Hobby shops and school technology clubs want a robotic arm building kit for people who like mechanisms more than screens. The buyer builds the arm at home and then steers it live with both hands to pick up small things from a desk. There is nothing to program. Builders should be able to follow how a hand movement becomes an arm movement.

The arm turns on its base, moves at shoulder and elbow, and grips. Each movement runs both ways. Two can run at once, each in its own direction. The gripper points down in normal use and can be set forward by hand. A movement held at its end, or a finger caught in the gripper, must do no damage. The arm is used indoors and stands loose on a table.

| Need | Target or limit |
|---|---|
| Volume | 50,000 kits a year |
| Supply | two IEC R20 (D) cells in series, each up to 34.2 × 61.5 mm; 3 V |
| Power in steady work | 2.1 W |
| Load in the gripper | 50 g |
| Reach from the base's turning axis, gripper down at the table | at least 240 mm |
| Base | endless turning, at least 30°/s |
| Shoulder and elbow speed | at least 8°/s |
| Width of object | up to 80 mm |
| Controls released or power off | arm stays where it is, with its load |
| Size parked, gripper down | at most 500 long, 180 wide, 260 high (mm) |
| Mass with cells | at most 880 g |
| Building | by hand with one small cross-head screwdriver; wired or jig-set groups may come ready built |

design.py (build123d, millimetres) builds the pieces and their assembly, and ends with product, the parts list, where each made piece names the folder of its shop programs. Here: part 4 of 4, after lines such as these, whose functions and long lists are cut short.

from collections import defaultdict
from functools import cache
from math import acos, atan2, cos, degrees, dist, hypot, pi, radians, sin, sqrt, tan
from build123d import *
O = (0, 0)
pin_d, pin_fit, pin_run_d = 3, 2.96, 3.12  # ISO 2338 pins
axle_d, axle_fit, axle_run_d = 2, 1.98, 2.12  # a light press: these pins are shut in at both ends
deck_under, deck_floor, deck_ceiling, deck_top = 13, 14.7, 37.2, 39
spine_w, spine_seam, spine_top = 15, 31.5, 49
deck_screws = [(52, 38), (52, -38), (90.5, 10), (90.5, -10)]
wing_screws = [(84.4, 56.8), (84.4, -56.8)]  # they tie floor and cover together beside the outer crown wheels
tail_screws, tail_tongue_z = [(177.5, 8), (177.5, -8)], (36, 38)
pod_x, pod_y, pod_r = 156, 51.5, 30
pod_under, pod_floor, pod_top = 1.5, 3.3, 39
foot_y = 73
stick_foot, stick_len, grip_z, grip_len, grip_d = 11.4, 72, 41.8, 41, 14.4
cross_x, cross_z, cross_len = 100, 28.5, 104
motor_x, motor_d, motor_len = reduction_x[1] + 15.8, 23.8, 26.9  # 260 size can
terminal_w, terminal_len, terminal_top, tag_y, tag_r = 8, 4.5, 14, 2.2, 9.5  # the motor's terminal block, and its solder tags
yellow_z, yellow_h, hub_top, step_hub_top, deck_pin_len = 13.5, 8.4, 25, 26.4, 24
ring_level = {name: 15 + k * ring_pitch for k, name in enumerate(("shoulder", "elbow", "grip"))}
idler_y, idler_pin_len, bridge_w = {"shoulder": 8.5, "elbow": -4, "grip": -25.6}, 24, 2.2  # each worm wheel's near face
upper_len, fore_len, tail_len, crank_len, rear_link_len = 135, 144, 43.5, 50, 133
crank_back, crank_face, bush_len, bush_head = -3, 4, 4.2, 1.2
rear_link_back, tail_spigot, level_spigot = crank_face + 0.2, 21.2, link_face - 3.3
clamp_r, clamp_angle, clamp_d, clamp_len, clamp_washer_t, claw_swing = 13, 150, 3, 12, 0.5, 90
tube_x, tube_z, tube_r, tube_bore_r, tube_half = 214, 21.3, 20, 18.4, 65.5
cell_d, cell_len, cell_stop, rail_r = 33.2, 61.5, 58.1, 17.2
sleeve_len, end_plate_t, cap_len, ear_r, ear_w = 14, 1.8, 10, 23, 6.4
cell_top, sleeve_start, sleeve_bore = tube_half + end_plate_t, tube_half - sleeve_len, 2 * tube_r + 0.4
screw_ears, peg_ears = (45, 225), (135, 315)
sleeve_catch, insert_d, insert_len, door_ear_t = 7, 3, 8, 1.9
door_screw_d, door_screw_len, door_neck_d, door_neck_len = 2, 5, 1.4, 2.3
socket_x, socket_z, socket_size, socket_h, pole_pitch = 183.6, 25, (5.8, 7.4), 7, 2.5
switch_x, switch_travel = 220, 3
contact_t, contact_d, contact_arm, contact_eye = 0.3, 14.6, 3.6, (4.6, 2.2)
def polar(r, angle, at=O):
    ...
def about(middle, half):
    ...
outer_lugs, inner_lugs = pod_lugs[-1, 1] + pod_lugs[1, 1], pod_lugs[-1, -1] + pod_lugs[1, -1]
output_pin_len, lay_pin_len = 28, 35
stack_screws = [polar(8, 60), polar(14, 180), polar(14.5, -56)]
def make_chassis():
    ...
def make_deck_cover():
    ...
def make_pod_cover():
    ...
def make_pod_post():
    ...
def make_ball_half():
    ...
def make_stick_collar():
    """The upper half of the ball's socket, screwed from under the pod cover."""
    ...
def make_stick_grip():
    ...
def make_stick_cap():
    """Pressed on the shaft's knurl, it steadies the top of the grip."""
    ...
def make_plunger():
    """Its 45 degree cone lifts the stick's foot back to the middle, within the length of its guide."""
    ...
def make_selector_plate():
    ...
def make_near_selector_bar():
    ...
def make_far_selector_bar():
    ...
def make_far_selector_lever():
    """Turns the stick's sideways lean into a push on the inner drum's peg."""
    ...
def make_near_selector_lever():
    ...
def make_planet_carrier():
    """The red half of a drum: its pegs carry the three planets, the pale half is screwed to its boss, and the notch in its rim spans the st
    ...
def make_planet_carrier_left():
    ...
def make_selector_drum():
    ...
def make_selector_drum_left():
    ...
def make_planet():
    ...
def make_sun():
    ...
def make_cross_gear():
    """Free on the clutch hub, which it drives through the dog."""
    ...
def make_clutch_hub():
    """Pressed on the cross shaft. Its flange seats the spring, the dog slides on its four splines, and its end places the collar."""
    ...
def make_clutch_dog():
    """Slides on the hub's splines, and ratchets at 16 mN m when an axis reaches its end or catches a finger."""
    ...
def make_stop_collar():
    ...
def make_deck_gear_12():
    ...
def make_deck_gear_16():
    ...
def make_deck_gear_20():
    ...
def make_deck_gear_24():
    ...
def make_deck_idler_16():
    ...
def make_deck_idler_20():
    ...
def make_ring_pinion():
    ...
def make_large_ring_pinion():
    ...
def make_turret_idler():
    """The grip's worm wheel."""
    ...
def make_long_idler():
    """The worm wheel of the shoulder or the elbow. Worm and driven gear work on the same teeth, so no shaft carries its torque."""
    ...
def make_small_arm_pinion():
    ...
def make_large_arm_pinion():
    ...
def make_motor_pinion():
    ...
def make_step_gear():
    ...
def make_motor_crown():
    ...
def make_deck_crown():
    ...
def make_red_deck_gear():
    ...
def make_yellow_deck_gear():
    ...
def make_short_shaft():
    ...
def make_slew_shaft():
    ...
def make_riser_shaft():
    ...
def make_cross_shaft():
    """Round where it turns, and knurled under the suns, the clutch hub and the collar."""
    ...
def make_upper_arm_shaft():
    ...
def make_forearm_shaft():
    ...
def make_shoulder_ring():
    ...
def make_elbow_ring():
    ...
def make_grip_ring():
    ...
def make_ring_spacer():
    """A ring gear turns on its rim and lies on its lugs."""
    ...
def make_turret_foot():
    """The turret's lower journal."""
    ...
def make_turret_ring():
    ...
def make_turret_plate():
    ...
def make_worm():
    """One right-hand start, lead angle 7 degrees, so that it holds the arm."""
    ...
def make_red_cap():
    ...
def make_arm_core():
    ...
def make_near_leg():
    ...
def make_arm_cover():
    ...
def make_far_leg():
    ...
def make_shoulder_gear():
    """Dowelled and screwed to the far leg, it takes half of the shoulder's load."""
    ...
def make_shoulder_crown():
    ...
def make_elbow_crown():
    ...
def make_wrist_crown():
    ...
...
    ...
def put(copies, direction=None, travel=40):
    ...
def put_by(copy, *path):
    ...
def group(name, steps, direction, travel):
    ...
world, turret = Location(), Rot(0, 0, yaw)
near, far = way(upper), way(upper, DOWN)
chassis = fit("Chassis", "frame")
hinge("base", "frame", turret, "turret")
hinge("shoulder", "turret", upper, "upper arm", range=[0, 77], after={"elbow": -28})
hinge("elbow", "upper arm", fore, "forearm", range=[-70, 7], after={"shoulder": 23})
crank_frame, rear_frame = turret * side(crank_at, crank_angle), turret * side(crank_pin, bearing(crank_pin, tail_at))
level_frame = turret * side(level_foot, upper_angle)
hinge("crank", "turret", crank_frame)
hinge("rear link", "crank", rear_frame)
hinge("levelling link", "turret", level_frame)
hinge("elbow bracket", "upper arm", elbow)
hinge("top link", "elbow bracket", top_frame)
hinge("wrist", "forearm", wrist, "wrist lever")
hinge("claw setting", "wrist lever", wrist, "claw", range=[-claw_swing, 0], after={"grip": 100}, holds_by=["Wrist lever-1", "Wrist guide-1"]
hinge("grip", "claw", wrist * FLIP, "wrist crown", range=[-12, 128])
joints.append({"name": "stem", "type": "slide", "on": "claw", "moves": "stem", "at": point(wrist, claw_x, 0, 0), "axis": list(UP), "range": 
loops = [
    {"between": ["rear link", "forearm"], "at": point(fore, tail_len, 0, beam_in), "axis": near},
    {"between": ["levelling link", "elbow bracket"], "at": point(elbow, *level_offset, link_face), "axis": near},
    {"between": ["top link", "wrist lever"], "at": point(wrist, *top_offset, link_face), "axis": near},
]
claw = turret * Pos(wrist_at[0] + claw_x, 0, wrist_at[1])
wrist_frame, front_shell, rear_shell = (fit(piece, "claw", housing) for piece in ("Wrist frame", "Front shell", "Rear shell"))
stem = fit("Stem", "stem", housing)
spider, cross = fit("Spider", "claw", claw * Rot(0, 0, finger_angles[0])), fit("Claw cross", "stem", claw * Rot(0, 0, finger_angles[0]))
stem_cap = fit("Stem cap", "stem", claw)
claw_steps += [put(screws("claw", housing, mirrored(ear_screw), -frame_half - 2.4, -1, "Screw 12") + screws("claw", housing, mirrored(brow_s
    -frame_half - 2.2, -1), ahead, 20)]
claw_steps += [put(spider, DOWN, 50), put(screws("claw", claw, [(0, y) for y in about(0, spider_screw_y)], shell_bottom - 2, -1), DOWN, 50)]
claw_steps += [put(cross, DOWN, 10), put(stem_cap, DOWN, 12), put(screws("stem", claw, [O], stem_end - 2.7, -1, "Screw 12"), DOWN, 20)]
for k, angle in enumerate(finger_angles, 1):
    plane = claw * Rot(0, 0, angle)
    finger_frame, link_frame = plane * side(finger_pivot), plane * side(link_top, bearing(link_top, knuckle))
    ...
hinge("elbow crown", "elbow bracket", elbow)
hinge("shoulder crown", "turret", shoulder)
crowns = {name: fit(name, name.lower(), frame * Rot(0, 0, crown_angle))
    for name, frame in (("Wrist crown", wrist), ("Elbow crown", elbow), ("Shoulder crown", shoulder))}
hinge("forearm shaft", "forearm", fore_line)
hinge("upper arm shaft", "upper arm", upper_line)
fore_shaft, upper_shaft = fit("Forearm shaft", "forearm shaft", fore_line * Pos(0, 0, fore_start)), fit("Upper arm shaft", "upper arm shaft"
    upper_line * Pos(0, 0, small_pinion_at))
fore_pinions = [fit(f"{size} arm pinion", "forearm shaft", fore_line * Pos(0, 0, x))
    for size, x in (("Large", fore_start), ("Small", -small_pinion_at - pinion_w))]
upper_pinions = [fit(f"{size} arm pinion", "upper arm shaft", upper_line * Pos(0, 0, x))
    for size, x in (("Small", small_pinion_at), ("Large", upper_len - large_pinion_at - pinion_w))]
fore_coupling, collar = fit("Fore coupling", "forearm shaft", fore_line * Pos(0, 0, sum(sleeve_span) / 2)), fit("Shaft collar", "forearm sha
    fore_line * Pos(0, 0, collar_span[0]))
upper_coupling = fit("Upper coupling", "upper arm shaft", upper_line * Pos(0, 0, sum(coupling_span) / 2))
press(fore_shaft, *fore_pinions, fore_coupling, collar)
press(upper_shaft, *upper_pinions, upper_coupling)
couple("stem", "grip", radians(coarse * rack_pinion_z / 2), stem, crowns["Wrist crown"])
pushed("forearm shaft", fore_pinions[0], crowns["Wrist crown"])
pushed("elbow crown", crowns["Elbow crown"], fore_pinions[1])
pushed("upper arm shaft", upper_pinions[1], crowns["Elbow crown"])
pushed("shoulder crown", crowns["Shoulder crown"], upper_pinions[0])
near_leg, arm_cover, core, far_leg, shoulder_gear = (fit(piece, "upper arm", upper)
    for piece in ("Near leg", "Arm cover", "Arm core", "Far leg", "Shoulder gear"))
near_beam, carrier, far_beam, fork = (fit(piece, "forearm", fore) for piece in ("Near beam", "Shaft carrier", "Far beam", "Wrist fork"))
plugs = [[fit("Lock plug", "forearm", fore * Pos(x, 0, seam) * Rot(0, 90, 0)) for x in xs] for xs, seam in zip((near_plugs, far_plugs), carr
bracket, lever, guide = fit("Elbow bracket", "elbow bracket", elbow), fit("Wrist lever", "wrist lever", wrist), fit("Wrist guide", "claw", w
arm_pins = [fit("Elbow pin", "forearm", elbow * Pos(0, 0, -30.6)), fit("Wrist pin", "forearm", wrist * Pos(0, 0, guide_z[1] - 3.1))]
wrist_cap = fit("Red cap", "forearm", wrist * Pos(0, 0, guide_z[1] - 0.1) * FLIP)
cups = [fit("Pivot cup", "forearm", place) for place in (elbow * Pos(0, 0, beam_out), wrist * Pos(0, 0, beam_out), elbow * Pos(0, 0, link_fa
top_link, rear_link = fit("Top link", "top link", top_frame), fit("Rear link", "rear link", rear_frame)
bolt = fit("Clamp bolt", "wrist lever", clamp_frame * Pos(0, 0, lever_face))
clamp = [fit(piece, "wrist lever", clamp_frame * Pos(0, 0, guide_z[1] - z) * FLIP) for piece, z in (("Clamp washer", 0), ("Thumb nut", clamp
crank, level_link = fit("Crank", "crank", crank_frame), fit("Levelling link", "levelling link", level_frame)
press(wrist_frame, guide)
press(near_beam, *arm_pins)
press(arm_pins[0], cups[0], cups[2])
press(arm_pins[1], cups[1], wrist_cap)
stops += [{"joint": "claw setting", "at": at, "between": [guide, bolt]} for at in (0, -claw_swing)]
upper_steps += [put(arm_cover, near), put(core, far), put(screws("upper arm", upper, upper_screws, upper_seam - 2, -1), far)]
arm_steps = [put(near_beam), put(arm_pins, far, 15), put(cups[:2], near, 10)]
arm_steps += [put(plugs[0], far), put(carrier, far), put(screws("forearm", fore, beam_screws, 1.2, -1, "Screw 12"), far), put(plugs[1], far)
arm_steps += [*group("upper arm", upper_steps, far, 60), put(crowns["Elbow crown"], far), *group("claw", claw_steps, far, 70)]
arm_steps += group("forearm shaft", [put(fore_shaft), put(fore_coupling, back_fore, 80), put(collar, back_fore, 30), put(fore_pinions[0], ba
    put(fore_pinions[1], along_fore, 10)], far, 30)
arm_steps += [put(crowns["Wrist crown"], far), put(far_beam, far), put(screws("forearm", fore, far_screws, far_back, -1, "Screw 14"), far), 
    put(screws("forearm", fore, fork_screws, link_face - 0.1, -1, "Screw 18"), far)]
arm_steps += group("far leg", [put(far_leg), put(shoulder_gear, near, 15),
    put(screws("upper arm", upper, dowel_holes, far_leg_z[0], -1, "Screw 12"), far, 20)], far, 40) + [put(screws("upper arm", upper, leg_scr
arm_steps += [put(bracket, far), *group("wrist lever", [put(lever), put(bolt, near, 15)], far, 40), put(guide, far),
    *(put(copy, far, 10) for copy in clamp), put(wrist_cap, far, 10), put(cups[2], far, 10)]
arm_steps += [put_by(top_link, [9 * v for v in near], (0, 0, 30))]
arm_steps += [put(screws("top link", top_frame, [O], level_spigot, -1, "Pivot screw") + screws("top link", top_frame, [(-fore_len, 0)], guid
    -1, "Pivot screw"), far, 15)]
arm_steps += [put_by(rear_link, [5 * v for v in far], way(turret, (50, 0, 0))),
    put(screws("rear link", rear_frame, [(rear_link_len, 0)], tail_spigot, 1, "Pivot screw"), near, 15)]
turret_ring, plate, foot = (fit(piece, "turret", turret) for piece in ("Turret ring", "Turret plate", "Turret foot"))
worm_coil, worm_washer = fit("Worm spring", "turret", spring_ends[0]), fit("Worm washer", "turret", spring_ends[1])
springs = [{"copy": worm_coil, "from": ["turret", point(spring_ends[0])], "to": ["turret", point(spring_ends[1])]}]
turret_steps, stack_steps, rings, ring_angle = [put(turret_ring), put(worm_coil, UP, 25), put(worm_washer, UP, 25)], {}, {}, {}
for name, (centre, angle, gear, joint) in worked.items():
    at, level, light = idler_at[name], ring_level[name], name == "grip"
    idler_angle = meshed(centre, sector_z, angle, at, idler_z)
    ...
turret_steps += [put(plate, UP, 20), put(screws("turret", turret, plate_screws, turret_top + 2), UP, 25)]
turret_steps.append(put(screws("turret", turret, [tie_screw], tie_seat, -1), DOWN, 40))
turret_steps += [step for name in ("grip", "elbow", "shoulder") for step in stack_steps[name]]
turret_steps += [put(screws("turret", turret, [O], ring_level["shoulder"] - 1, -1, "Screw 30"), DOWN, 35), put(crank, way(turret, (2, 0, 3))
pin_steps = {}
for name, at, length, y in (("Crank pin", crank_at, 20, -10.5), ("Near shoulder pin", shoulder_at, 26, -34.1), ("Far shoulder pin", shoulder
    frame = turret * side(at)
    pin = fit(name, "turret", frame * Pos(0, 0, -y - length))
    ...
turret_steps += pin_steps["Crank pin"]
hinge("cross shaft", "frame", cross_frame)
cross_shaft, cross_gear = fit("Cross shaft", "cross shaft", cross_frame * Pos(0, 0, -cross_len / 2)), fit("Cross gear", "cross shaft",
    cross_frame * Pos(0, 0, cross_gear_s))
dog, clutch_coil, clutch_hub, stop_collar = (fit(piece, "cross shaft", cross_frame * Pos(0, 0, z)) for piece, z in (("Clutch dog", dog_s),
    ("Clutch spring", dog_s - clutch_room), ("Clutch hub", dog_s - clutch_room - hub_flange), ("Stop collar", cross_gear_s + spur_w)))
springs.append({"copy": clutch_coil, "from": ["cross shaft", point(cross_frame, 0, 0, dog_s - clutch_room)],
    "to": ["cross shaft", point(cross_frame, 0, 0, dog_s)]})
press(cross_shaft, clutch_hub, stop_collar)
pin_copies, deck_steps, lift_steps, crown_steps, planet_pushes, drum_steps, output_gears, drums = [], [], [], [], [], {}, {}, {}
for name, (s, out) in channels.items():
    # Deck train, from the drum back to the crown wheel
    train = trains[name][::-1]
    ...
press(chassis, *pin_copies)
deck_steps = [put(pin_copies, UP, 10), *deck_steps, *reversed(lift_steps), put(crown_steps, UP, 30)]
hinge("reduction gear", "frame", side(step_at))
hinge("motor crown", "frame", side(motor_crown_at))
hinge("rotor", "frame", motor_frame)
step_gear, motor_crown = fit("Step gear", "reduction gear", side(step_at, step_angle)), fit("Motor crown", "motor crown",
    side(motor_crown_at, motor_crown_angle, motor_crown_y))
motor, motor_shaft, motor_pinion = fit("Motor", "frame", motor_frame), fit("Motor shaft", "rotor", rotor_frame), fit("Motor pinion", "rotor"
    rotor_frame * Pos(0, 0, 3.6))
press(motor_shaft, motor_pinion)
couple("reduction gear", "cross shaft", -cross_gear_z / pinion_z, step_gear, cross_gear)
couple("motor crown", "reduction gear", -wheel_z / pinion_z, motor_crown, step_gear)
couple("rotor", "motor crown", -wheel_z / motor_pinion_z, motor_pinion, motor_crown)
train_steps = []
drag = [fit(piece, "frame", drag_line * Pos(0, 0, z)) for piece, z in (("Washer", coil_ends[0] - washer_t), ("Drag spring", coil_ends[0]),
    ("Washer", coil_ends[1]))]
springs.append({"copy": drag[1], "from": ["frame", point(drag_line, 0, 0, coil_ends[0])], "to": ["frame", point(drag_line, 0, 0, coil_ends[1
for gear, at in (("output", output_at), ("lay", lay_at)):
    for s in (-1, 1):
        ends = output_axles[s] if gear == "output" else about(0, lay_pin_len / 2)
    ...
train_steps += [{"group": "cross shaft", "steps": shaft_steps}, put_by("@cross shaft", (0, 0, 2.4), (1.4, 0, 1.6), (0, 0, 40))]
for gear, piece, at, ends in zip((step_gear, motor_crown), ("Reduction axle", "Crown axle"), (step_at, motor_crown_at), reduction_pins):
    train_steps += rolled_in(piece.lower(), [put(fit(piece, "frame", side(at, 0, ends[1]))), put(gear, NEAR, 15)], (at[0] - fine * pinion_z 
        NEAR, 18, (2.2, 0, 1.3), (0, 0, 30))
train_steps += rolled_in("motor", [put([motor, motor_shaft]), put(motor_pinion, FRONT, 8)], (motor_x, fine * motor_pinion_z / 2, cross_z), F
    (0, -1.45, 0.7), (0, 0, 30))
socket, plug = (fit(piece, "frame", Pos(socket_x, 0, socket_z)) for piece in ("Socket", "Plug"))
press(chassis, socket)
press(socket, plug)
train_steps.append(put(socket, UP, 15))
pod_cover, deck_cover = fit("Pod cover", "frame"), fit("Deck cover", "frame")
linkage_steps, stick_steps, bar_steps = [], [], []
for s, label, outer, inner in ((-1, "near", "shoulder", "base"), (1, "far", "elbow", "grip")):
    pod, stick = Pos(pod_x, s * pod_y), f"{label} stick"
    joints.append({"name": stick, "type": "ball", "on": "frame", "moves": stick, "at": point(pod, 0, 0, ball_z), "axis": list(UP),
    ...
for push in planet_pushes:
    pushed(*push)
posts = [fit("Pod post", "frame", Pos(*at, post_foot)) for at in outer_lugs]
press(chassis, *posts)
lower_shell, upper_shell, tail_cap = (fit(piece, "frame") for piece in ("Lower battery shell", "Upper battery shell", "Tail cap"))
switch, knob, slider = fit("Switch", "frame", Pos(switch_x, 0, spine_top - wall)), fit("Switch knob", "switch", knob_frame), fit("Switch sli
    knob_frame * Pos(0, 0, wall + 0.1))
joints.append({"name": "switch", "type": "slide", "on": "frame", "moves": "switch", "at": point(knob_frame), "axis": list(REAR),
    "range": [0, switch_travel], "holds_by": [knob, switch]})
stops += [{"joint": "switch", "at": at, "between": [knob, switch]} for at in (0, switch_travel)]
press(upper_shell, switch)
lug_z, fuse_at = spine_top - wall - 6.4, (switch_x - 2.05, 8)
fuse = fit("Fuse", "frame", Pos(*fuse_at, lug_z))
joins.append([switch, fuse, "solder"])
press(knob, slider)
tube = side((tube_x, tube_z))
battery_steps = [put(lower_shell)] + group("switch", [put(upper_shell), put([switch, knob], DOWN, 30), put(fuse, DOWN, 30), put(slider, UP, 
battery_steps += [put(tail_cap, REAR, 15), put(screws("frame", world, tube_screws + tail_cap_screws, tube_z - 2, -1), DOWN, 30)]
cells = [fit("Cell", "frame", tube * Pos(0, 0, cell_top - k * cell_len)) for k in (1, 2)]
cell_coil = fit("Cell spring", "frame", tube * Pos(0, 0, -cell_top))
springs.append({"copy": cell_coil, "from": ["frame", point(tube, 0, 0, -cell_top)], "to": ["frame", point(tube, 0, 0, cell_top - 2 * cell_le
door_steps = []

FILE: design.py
for end, out, label in ((tube, NEAR, "near"), (tube * Rot(0, 180, 0) * Rot(0, 0, -90), FAR, "far")):
    face, inward = end * Pos(0, 0, cell_top), [-v for v in out]
    sleeve, contact_plate = fit("Tube sleeve", "frame", end * Pos(0, 0, sleeve_start)), fit("Contact plate", "frame", end * Pos(0, 0, tube_half))
    inserts = [fit("Insert", "frame", face * Pos(*at)) for at in tube_ears(screw_ears)]
    contact = fit("Contact", "frame", face * Rot(0, 0, screw_ears[0]))
    cap, button = fit("End cap", "frame", face), fit("Cap button", "frame", face * Pos(0, 0, contact_t))
    door_screws = screws("frame", face, tube_ears(screw_ears), door_ear_t, 1, "Door screw")
    press(sleeve, *inserts)
    press(cap, contact_plate)
    joins += [[shell, sleeve, "snap"] for shell in (upper_shell, lower_shell)]
    battery_steps += group(f"{label} sleeve", [put(sleeve), put(inserts, out, 10)], out, 20)
    steps = [put(cap), put(button, inward, 10), *(put(screw, way(face, (*polar(1, a), 0)), 8) for screw, a in zip(door_screws, screw_ears))]
    steps += [put(contact, inward, 10), *[put(cell_coil, inward, 5)] * (out == FAR), put(contact_plate, inward, 20)]
    door_steps = group(f"{label} door", steps, out, 20) + door_steps
door_steps[2:2] = [put(cells[1], NEAR, 130), put(cells[0], NEAR, 70)]
joins.append([contact, cell_coil, "solder"])
feet = [fit("Foot", "frame", Pos(pod_x, y, pod_under)) for y in about(0, foot_y)]
joins += [[chassis, pad, "glue"] for pad in feet]

order = [put(chassis), *deck_steps, *linkage_steps, *train_steps, *bar_steps]
order += [put(deck_cover, UP, 40), put(screws("frame", world, deck_screws + wing_screws, deck_under, -1), DOWN, 15), put(posts, UP, 10)]
order += [*group("battery tube", battery_steps, REAR, 25), put(screws("frame", world, tail_screws, deck_under - 2, -1), DOWN, 15), put(plug, UP, 6)]
order += group("pod cover", [put(pod_cover), *stick_steps], UP, 40)
order += [put(screws("frame", world, outer_lugs + inner_lugs, spine_seam + 2)
    + screws("frame", world, tail_screws, tail_tongue_z[1] + 2, 1, "Screw 12"), UP, 25)]
order += [*door_steps, put(feet, DOWN, 5)]
order += [*group("turret", turret_steps, UP, 50), put(foot, DOWN, 20), put(screws("turret", turret, stack_screws, ring_level["shoulder"] - 3, -1,
    "Screw 30"), DOWN, 35)]
order += [*group("arm", arm_steps, way(turret, (-0.33, 0, 0.94)), 40), *pin_steps["Near shoulder pin"], *pin_steps["Far shoulder pin"]]
order += [put(fit("Pivot bush", "crank", rear_frame * Pos(0, 0, crank_face)), near, 20),
    put(screws("crank", rear_frame, [O], crank_face + bush_len + bush_head, 1, "Pivot screw 10"), near, 25)]
order += [put_by(level_link, [5 * v for v in near], way(turret, (25, 0, 10))),
    put(screws("levelling link", level_frame, [O, (upper_len, 0)], level_spigot, -1, "Pivot screw"), far, 15)]


pins = {
    "Output axle": (axle_d, output_pin_len),
    "Long axle": (axle_d, lay_pin_len),
    "Reduction axle": (axle_d, 12),
    "Crown axle": (axle_d, 16),
    "Deck pin": (axle_d, deck_pin_len),
    "Idler pin": (pin_d, idler_pin_len),
}
knurled_pins = {
    "Stick shaft": (pin_d, stick_len, (15.3, 71.6)),
    "Elbow pin": (pin_d, 60, (0.4, 3), (53.8, 59.6)),
    "Wrist pin": (pin_d, 62, (0.4, 3), (55.8, 61.6)),
    "Crank pin": (pin_d, 20, (0.4, 3), (17, 19.6)),
    "Near shoulder pin": (pin_d, 26, (0.4, 3), (23, 25.6)),
    "Far shoulder pin": (pin_d, 34, (0.4, 3), (31, 33.6)),
}
screw_lengths = {"Screw": 7, "Screw 12": 12, "Screw 14": 14, "Screw 18": 18, "Screw 30": 30}
pivot_screw_lengths, washer_head_d = {"Pivot screw": 7, "Pivot screw 10": 10}, 7
pale, black, red, yellow = "#dcdcde plastic", "#2b2c2e plastic", "#d3202a plastic", "#f7c40c plastic"
mouldings = [
    ("ABS", pale, ["Deck cover", "Pod cover", "Upper battery shell", "Lower battery shell", "Stick grip", "Near selector lever", "Far selector lever",
        "Near leg", "Arm cover", "Far leg", "Crank", "Rear link", "Pivot bush", "Levelling link", "Top link", "Elbow bracket", "Pivot cup", "Near beam",
        "Far beam", "Lock plug", "Wrist guide", "Front shell", "Rear shell", "Finger", "Peg finger"]),
    ("ABS", black, ["Chassis", "Stick collar", "Tail cap", "Tube sleeve", "End cap", "Turret plate", "Turret foot", "Arm core", "Shaft carrier",
        "Wrist fork", "Wrist lever", "Wrist frame", "Spider", "Claw cross", "Fingertip"]),
    ("ABS", red, ["Pod post", "Stick cap", "Contact plate", "Switch slider", "Ring spacer", "Red cap", "Upper coupling", "Fore coupling",
        "Shaft collar"]),
    ("ABS", yellow, ["Selector plate", "Near selector bar", "Far selector bar", "Cap button", "Stem", "Stem cap", "Finger link"]),
    ("acetal (POM)", pale, ["Sun", "Clutch dog", "Stop collar", "Motor pinion", "Selector drum", "Selector drum left"]),
    ("acetal (POM)", black, ["Plunger", "Deck crown", "Deck gear 20", "Deck gear 24", "Shoulder gear", "Cross gear", "Worm"]),
    ("acetal (POM)", red, ["Ball half", "Wrist crown", "Red deck gear", "Planet carrier", "Planet carrier left"]),
    ("acetal (POM)", yellow, ["Shoulder ring", "Elbow ring", "Grip ring", "Shoulder crown", "Elbow crown", "Yellow deck gear", "Motor crown"]),
    ("PA6", red, ["Small arm pinion", "Large arm pinion", "Ring pinion", "Large ring pinion", "Deck gear 12", "Deck gear 16", "Deck idler 16"]),
    ("PA6", yellow, ["Planet", "Turret idler", "Long idler"]),
    ("PA6", black, ["Step gear", "Deck idler 20", "Clutch hub"]),
    ("PA6", pale, ["Turret ring"]),
]


def made(name, material, finish):
    return {"folder": name.lower().replace(" ", "_"), "material": material, "finish": finish}


def wire(colour, *points):
    return {"d": 1.2, "finish": f"{colour} plastic", "through": [["frame", list(at), list(heading)] for at, heading in points]}


if __name__ == "__main__":
    assembly = Compound(children=[
        *[place * make_deck_cover() for place in places["Deck cover"]],  # Deck cover
        *[place * make_pod_cover() for place in places["Pod cover"]],  # Pod cover
        *[place * make_upper_battery_shell() for place in places["Upper battery shell"]],  # Upper battery shell
        *[place * make_lower_battery_shell() for place in places["Lower battery shell"]],  # Lower battery shell
        *[place * make_stick_grip() for place in places["Stick grip"]],  # Stick grip
        *[place * make_near_selector_lever() for place in places["Near selector lever"]],  # Near selector lever
        *[place * make_far_selector_lever() for place in places["Far selector lever"]],  # Far selector lever
        *[place * make_near_leg() for place in places["Near leg"]],  # Near leg
        *[place * make_arm_cover() for place in places["Arm cover"]],  # Arm cover
        *[place * make_far_leg() for place in places["Far leg"]],  # Far leg
        *[place * make_crank() for place in places["Crank"]],  # Crank
        *[place * make_rear_link() for place in places["Rear link"]],  # Rear link
        *[place * make_pivot_bush() for place in places["Pivot bush"]],  # Pivot bush
        *[place * make_levelling_link() for place in places["Levelling link"]],  # Levelling link
        *[place * make_top_link() for place in places["Top link"]],  # Top link
        *[place * make_elbow_bracket() for place in places["Elbow bracket"]],  # Elbow bracket
        *[place * make_pivot_cup() for place in places["Pivot cup"]],  # Pivot cup
        *[place * make_near_beam() for place in places["Near beam"]],  # Near beam
        *[place * make_far_beam() for place in places["Far beam"]],  # Far beam
        *[place * make_lock_plug() for place in places["Lock plug"]],  # Lock plug
        *[place * make_wrist_lever() for place in places["Wrist lever"]],  # Wrist lever
        *[place * make_wrist_guide() for place in places["Wrist guide"]],  # Wrist guide
        *[place * make_front_shell() for place in places["Front shell"]],  # Front shell
        *[place * make_rear_shell() for place in places["Rear shell"]],  # Rear shell
        *[place * make_finger() for place in places["Finger"]],  # Finger
        *[place * make_peg_finger() for place in places["Peg finger"]],  # Peg finger
        *[place * make_chassis() for place in places["Chassis"]],  # Chassis
        *[place * make_stick_collar() for place in places["Stick collar"]],  # Stick collar
        *[place * make_tail_cap() for place in places["Tail cap"]],  # Tail cap
        *[place * make_tube_sleeve() for place in places["Tube sleeve"]],  # Tube sleeve
        *[place * make_end_cap() for place in places["End cap"]],  # End cap
        *[place * make_turret_plate() for place in places["Turret plate"]],  # Turret plate
        *[place * make_turret_foot() for place in places["Turret foot"]],  # Turret foot
        *[place * make_arm_core() for place in places["Arm core"]],  # Arm core
        *[place * make_shaft_carrier() for place in places["Shaft carrier"]],  # Shaft carrier
        *[place * make_wrist_fork() for place in places["Wrist fork"]],  # Wrist fork
        *[place * make_wrist_frame() for place in places["Wrist frame"]],  # Wrist frame
        *[place * make_spider() for place in places["Spider"]],  # Spider
        *[place * make_claw_cross() for place in places["Claw cross"]],  # Claw cross
        *[place * make_fingertip() for place in places["Fingertip"]],  # Fingertip
        *[place * make_pod_post() for place in places["Pod post"]],  # Pod post
        *[place * make_stick_cap() for place in places["Stick cap"]],  # Stick cap
        *[place * make_contact_plate() for place in places["Contact plate"]],  # Contact plate
        *[place * make_switch_slider() for place in places["Switch slider"]],  # Switch slider
        *[place * make_ring_spacer() for place in places["Ring spacer"]],  # Ring spacer
        *[place * make_red_cap() for place in places["Red cap"]],  # Red cap
        *[place * make_upper_coupling() for place in places["Upper coupling"]],  # Upper coupling
        *[place * make_fore_coupling() for place in places["Fore coupling"]],  # Fore coupling
        *[place * make_shaft_collar() for place in places["Shaft collar"]],  # Shaft collar
        *[place * make_selector_plate() for place in places["Selector plate"]],  # Selector plate
        *[place * make_near_selector_bar() for place in places["Near selector bar"]],  # Near selector bar
        *[place * make_far_selector_bar() for place in places["Far selector bar"]],  # Far selector bar
        *[place * make_cap_button() for place in places["Cap button"]],  # Cap button
        *[place * make_stem() for place in places["Stem"]],  # Stem
        *[place * make_stem_cap() for place in places["Stem cap"]],  # Stem cap
        *[place * make_finger_link() for place in places["Finger link"]],  # Finger link
        *[place * make_sun() for place in places["Sun"]],  # Sun
        *[place * make_clutch_dog() for place in places["Clutch dog"]],  # Clutch dog
        *[place * make_clutch_hub() for place in places["Clutch hub"]],  # Clutch hub
        *[place * make_stop_collar() for place in places["Stop collar"]],  # Stop collar
        *[place * make_motor_pinion() for place in places["Motor pinion"]],  # Motor pinion
        *[place * make_selector_drum() for place in places["Selector drum"]],  # Selector drum
        *[place * make_selector_drum_left() for place in places["Selector drum left"]],  # Selector drum left
        *[place * make_plunger() for place in places["Plunger"]],  # Plunger
        *[place * make_deck_crown() for place in places["Deck crown"]],  # Deck crown
        *[place * make_deck_gear_20() for place in places["Deck gear 20"]],  # Deck gear 20
        *[place * make_deck_gear_24() for place in places["Deck gear 24"]],  # Deck gear 24
        *[place * make_shoulder_gear() for place in places["Shoulder gear"]],  # Shoulder gear
        *[place * make_cross_gear() for place in places["Cross gear"]],  # Cross gear
        *[place * make_worm() for place in places["Worm"]],  # Worm
        *[place * make_ball_half() for place in places["Ball half"]],  # Ball half
        *[place * make_wrist_crown() for place in places["Wrist crown"]],  # Wrist crown
        *[place * make_red_deck_gear() for place in places["Red deck gear"]],  # Red deck gear
        *[place * make_planet_carrier() for place in places["Planet carrier"]],  # Planet carrier
        *[place * make_planet_carrier_left() for place in places["Planet carrier left"]],  # Planet carrier left
        *[place * make_shoulder_ring() for place in places["Shoulder ring"]],  # Shoulder ring
        *[place * make_elbow_ring() for place in places["Elbow ring"]],  # Elbow ring
        *[place * make_grip_ring() for place in places["Grip ring"]],  # Grip ring
        *[place * make_shoulder_crown() for place in places["Shoulder crown"]],  # Shoulder crown
        *[place * make_elbow_crown() for place in places["Elbow crown"]],  # Elbow crown
        *[place * make_yellow_deck_gear() for place in places["Yellow deck gear"]],  # Yellow deck gear
        *[place * make_motor_crown() for place in places["Motor crown"]],  # Motor crown
        *[place * make_small_arm_pinion() for place in places["Small arm pinion"]],  # Small arm pinion
        *[place * make_large_arm_pinion() for place in places["Large arm pinion"]],  # Large arm pinion
        *[place * make_ring_pinion() for place in places["Ring pinion"]],  # Ring pinion
        *[place * make_large_ring_pinion() for place in places["Large ring pinion"]],  # Large ring pinion
        *[place * make_deck_gear_12() for place in places["Deck gear 12"]],  # Deck gear 12
        *[place * make_deck_gear_16() for place in places["Deck gear 16"]],  # Deck gear 16
        *[place * make_deck_idler_16() for place in places["Deck idler 16"]],  # Deck idler 16
        *[place * make_deck_idler_20() for place in places["Deck idler 20"]],  # Deck idler 20
        *[place * make_planet() for place in places["Planet"]],  # Planet
        *[place * make_turret_idler() for place in places["Turret idler"]],  # Turret idler
        *[place * make_long_idler() for place in places["Long idler"]],  # Long idler
        *[place * make_step_gear() for place in places["Step gear"]],  # Step gear
        *[place * make_turret_ring() for place in places["Turret ring"]],  # Turret ring
        *[place * make_short_shaft() for place in places["Short shaft"]],  # Short shaft
        *[place * make_slew_shaft() for place in places["Slew shaft"]],  # Slew shaft
        *[place * make_riser_shaft() for place in places["Riser shaft"]],  # Riser shaft
        *[place * make_cross_shaft() for place in places["Cross shaft"]],  # Cross shaft
        *[place * make_upper_arm_shaft() for place in places["Upper arm shaft"]],  # Upper arm shaft
        *[place * make_forearm_shaft() for place in places["Forearm shaft"]],  # Forearm shaft
        *[place * make_contact() for place in places["Contact"]],  # Contact
        *[place * make_stick_spring() for place in places["Stick spring"]],  # Stick spring
        *[place * make_cell_spring() for place in places["Cell spring"]],  # Cell spring
        *[place * make_clutch_spring() for place in places["Clutch spring"]],  # Clutch spring
        *[place * make_drag_spring() for place in places["Drag spring"]],  # Drag spring
        *[place * make_worm_spring() for place in places["Worm spring"]],  # Worm spring
        *[place * make_motor() for place in places["Motor"]],  # Motor
        *[place * make_motor_shaft() for place in places["Motor shaft"]],  # Motor shaft
        *[place * make_cell() for place in places["Cell"]],  # Cell
        *[place * make_switch() for place in places["Switch"]],  # Switch
        *[place * make_switch_knob() for place in places["Switch knob"]],  # Switch knob
        *[place * make_foot() for place in places["Foot"]],  # Foot
        *[place * make_washer() for place in places["Washer"]],  # Washer
        *[place * make_clamp_washer() for place in places["Clamp washer"]],  # Clamp washer
        *[place * make_clamp_bolt() for place in places["Clamp bolt"]],  # Clamp bolt
        *[place * make_thumb_nut() for place in places["Thumb nut"]],  # Thumb nut
        *[place * make_fuse() for place in places["Fuse"]],  # Fuse
        *[place * make_socket() for place in places["Socket"]],  # Socket
        *[place * make_plug() for place in places["Plug"]],  # Plug
        *[place * make_insert() for place in places["Insert"]],  # Insert
        *[place * make_door_screw() for place in places["Door screw"]],  # Door screw
        *[place * make_clamp_washer() for place in places["Worm washer"]],  # Worm washer
        *[place * make_knurled_pin(*knurled_pins["Stick shaft"]) for place in places["Stick shaft"]],  # Stick shaft
        *[place * make_knurled_pin(*knurled_pins["Elbow pin"]) for place in places["Elbow pin"]],  # Elbow pin
        *[place * make_knurled_pin(*knurled_pins["Wrist pin"]) for place in places["Wrist pin"]],  # Wrist pin
        *[place * make_knurled_pin(*knurled_pins["Crank pin"]) for place in places["Crank pin"]],  # Crank pin
        *[place * make_knurled_pin(*knurled_pins["Near shoulder pin"]) for place in places["Near shoulder pin"]],  # Near shoulder pin
        *[place * make_knurled_pin(*knurled_pins["Far shoulder pin"]) for place in places["Far shoulder pin"]],  # Far shoulder pin
        *[place * make_pin(*pins["Output axle"]) for place in places["Output axle"]],  # Output axle
        *[place * make_pin(*pins["Long axle"]) for place in places["Long axle"]],  # Long axle
        *[place * make_pin(*pins["Reduction axle"]) for place in places["Reduction axle"]],  # Reduction axle
        *[place * make_pin(*pins["Crown axle"]) for place in places["Crown axle"]],  # Crown axle
        *[place * make_pin(*pins["Deck pin"]) for place in places["Deck pin"]],  # Deck pin
        *[place * make_pin(*pins["Idler pin"]) for place in places["Idler pin"]],  # Idler pin
        *[place * make_screw(screw_lengths["Screw"]) for place in places["Screw"]],  # Screw
        *[place * make_screw(screw_lengths["Screw 12"]) for place in places["Screw 12"]],  # Screw 12
        *[place * make_screw(screw_lengths["Screw 14"]) for place in places["Screw 14"]],  # Screw 14
        *[place * make_screw(screw_lengths["Screw 18"]) for place in places["Screw 18"]],  # Screw 18
        *[place * make_screw(screw_lengths["Screw 30"]) for place in places["Screw 30"]],  # Screw 30
        *[place * make_screw(pivot_screw_lengths["Pivot screw"], washer_head_d) for place in places["Pivot screw"]],  # Pivot screw
        *[place * make_screw(pivot_screw_lengths["Pivot screw 10"], washer_head_d) for place in places["Pivot screw 10"]],  # Pivot screw 10
    ])

    def from_insert(s):
        """A lead's way from the rear upper insert at one end of the tube, and along its channel to the spine."""
        places_on_way = ((ear_r, cell_top - insert_len), (rail_r + 0.6, sleeve_start + 0.6), (rail_r + 0.6, spine_w - 3))
        return [((x, s * y, z), (0, -s, 0)) for r, y in places_on_way for x, z in [polar(r, screw_ears[0], (tube_x, tube_z))]]

    def to_plug(y):
        """With a loop of slack, so that the plug can be lifted."""
        return [((197, 3 * y, 44.5), (-1, 0, -0.1)), ((188.6, y, 40), FRONT), ((socket_x, y, socket_z + socket_h + 2.2), DOWN)]

    def to_motor(y):
        tag_x = motor_x + motor_len + 3
        return [((socket_x - 0.3, y, socket_z - 3), FRONT), ((tag_x + 4, y, socket_z + 2), UP), ((tag_x + 4, y, cross_z + 5), UP),
            ((tag_x, tag_y * y / abs(y), cross_z + tag_r), FRONT)]

    pole = pole_pitch / 2
    product = {
        "name": "Joystick robotic arm kit",
        "yearly": 50000,
        "pieces": {
            **{name: made(name, material, colour) for material, colour, names in mouldings for name in names},
            **{name: made(name, "free-cutting steel 11SMnPb30", "nickel steel")
                for name in ("Short shaft", "Slew shaft", "Riser shaft", "Upper arm shaft", "Forearm shaft")},
            "Cross shaft": made("Cross shaft", "cold-heading steel C10C", "nickel steel"),
            **{name: made(name, "stainless steel 304", "stainless steel") for name in ("Stick spring", "Clutch spring", "Drag spring", "Worm spring")},
            "Cell spring": made("Cell spring", "spring steel", "nickel steel"),
            "Contact": made("Contact", "brass C260", "nickel"),
            **{name: {"bought": f"ISO2338 {d}x{length}"} for name, (d, length) in pins.items()},
            **{name: {"bought": f"TAPPING 2.3x{length}"} for name, length in screw_lengths.items()},
            **{name: {"bought": f"washer-head tapping screw 2.3 x {length}", "material": "steel", "finish": "zinc steel",
                "threads": [{"male": True, "d": 2.3, "pitch": -1, "from": [0, 0, 0], "to": [0, 0, -length]}]} for name, length in pivot_screw_lengths.items()},
            **{name: {"bought": f"hardened knurled pin {d} x {length}", "material": "steel", "finish": "nickel steel"}
                for name, (d, length, *_) in knurled_pins.items()},
            "Washer": {"bought": "ISO7089 M2"},
            "Clamp bolt": {"bought": f"ISO4017 M{clamp_d}x{clamp_len}"},
            "Clamp washer": {"bought": f"ISO7089 M{clamp_d}"},
            "Worm washer": {"bought": "ISO7089 M3"},
            "Insert": {"bought": f"INSERT M{door_screw_d}x{insert_len}"},
            "Door screw": {"bought": f"captive pan-head screw M{door_screw_d} x {door_screw_len}", "material": "steel", "finish": "nickel steel",
                "threads": [{"male": True, "d": door_screw_d, "pitch": 0.4, "from": [0, 0, -door_neck_len], "to": [0, 0, -door_screw_len]}]},
            "Socket": {"bought": "keyed two-pole socket, 2.5 pitch, 3 A", "material": "PA6", "finish": "white plastic", "grams": 0.3},
            "Plug": {"bought": "keyed two-pole plug, 2.5 pitch, 3 A", "material": "PA6", "finish": "white plastic", "grams": 0.3},
            "Thumb nut": {"bought": f"DIN466 M{clamp_d}"},

            "Fuse": {"bought": "resettable PTC fuse 6 V, holds 1.1 A, trips at 2.2 A", "material": "PA6", "finish": "yellow plastic", "grams": 0.3},
            "Foot": {"bought": f"FOOT 10x{pod_under}"},
            "Motor": {"bought": "DC motor RE-260 3 V 0.7 A", "material": "steel", "finish": "zinc steel", "grams": 27},
            "Motor shaft": {"bought": "DC motor RE-260 3 V 0.7 A", "material": "steel", "finish": "steel", "grams": 0.9},
            "Cell": {"bought": "alkaline D cell LR20 1.5 V", "material": "steel", "finish": "dark grey paint", "grams": 140},
            "Switch": {"bought": "slide switch with detent, 6 V 3 A", "material": "steel", "finish": "zinc steel", "grams": 1},
            "Switch knob": {"bought": "slide switch with detent, 6 V 3 A", "material": "PA6", "finish": "black plastic", "grams": 0.2},
        },
        "bodies": bodies,
        "joins": joins,
        "joints": joints,
        "stops": stops,
        "loops": loops,
        "couples": couples,
        "followers": followers,
        "springs": springs,
        # The one motor (1.3 mN m at 8000 rpm) serves all four axes, each through its own reverser: base 1370:1, shoulder 4760:1,
        # elbow 5220:1 at the crank, grip 2300:1 at the rack pinion. Greased, a ninth of the power arrives at shoulder and crank, a twelfth
        # at the rack, and a fifth at the base, past its drag. Peak is where the clutch ratchets, at 1.25 times the motor's rated torque.
        # There is no brake as such: the self-locking worms and the base's drag spring hold the axes
        "drives": [
            {"joint": "base", "by": [motor, motor_shaft], "rated": 0.36, "peak": 0.52, "speed": 35, "brake": True},
            {"joint": "shoulder", "by": [motor, motor_shaft], "rated": 0.7, "peak": 0.88, "speed": 10.1, "brake": True, "with": "base"},
            {"joint": "elbow", "by": [motor, motor_shaft], "rated": 0.66, "peak": 0.83, "speed": 10.6, "brake": True, "with": "shoulder"},
            {"joint": "grip", "by": [motor, motor_shaft], "rated": 0.24, "peak": 0.3, "speed": 20.9, "brake": True, "with": "base"},
        ],
        "tools": [{"on": stem_cap, "at": point(claw, 0, 0, -108), "payload_kg": 0.05}],
        # One rail: 3 V from two D cells in series, for the motor alone: 0.7 A at work, 0.9 A with the clutch ratcheting. Plus: near contact,
        # its insert, red lead, slide switch (the stop), fuse, plug, socket, motor. Minus: motor, socket, plug, black lead, far insert,
        # its contact, spring. Tube and motor are wired apart, and plugged together before the pod cover goes on. No lead crosses a joint.
        "cables": [
            wire("red", *from_insert(-1), ((222, -7.5, 40.4), (-1, 0.4, 0.3)), ((switch_x - 3.5, -0.8, lug_z), FAR)),
            wire("red", ((fuse_at[0] - 2.5, fuse_at[1] - 5, lug_z), FRONT), ((205, 4, 41), FRONT), *to_plug(pole)),
            wire("black", *from_insert(1), ((225.5, 9.4, 39.5), (-0.3, -0.1, 1)), ((220, 9, 44.6), FRONT), ((211, 7, 44.6), (-1, -0.6, 0)), *to_plug(-pole)),
            wire("red", *to_motor(pole)),
            wire("black", *to_motor(-pole)),
        ],
        "order": order,
        "show": [
            {"move": {"base": -35, "shoulder": 14, "elbow": -6, "cross shaft": 90}, "seconds": 1.5},
            {"move": {"grip": 100, "cross shaft": 200}, "seconds": 1},
            {"move": {"base": 30, "shoulder": 25, "elbow": -47, "cross shaft": 320}, "seconds": 2},
            {"move": {"elbow": -15, "cross shaft": 390}, "seconds": 1},
            {"move": {"grip": 0, "cross shaft": 500}, "seconds": 1},
        ],
        "spec": {"grams": 880, "volts": 3, "watts": 2.1, "size": [None, 164, None], "loads": [{"on": stem_cap, "newtons": 0.5, "way": [0, 0, -1]}]},
    }
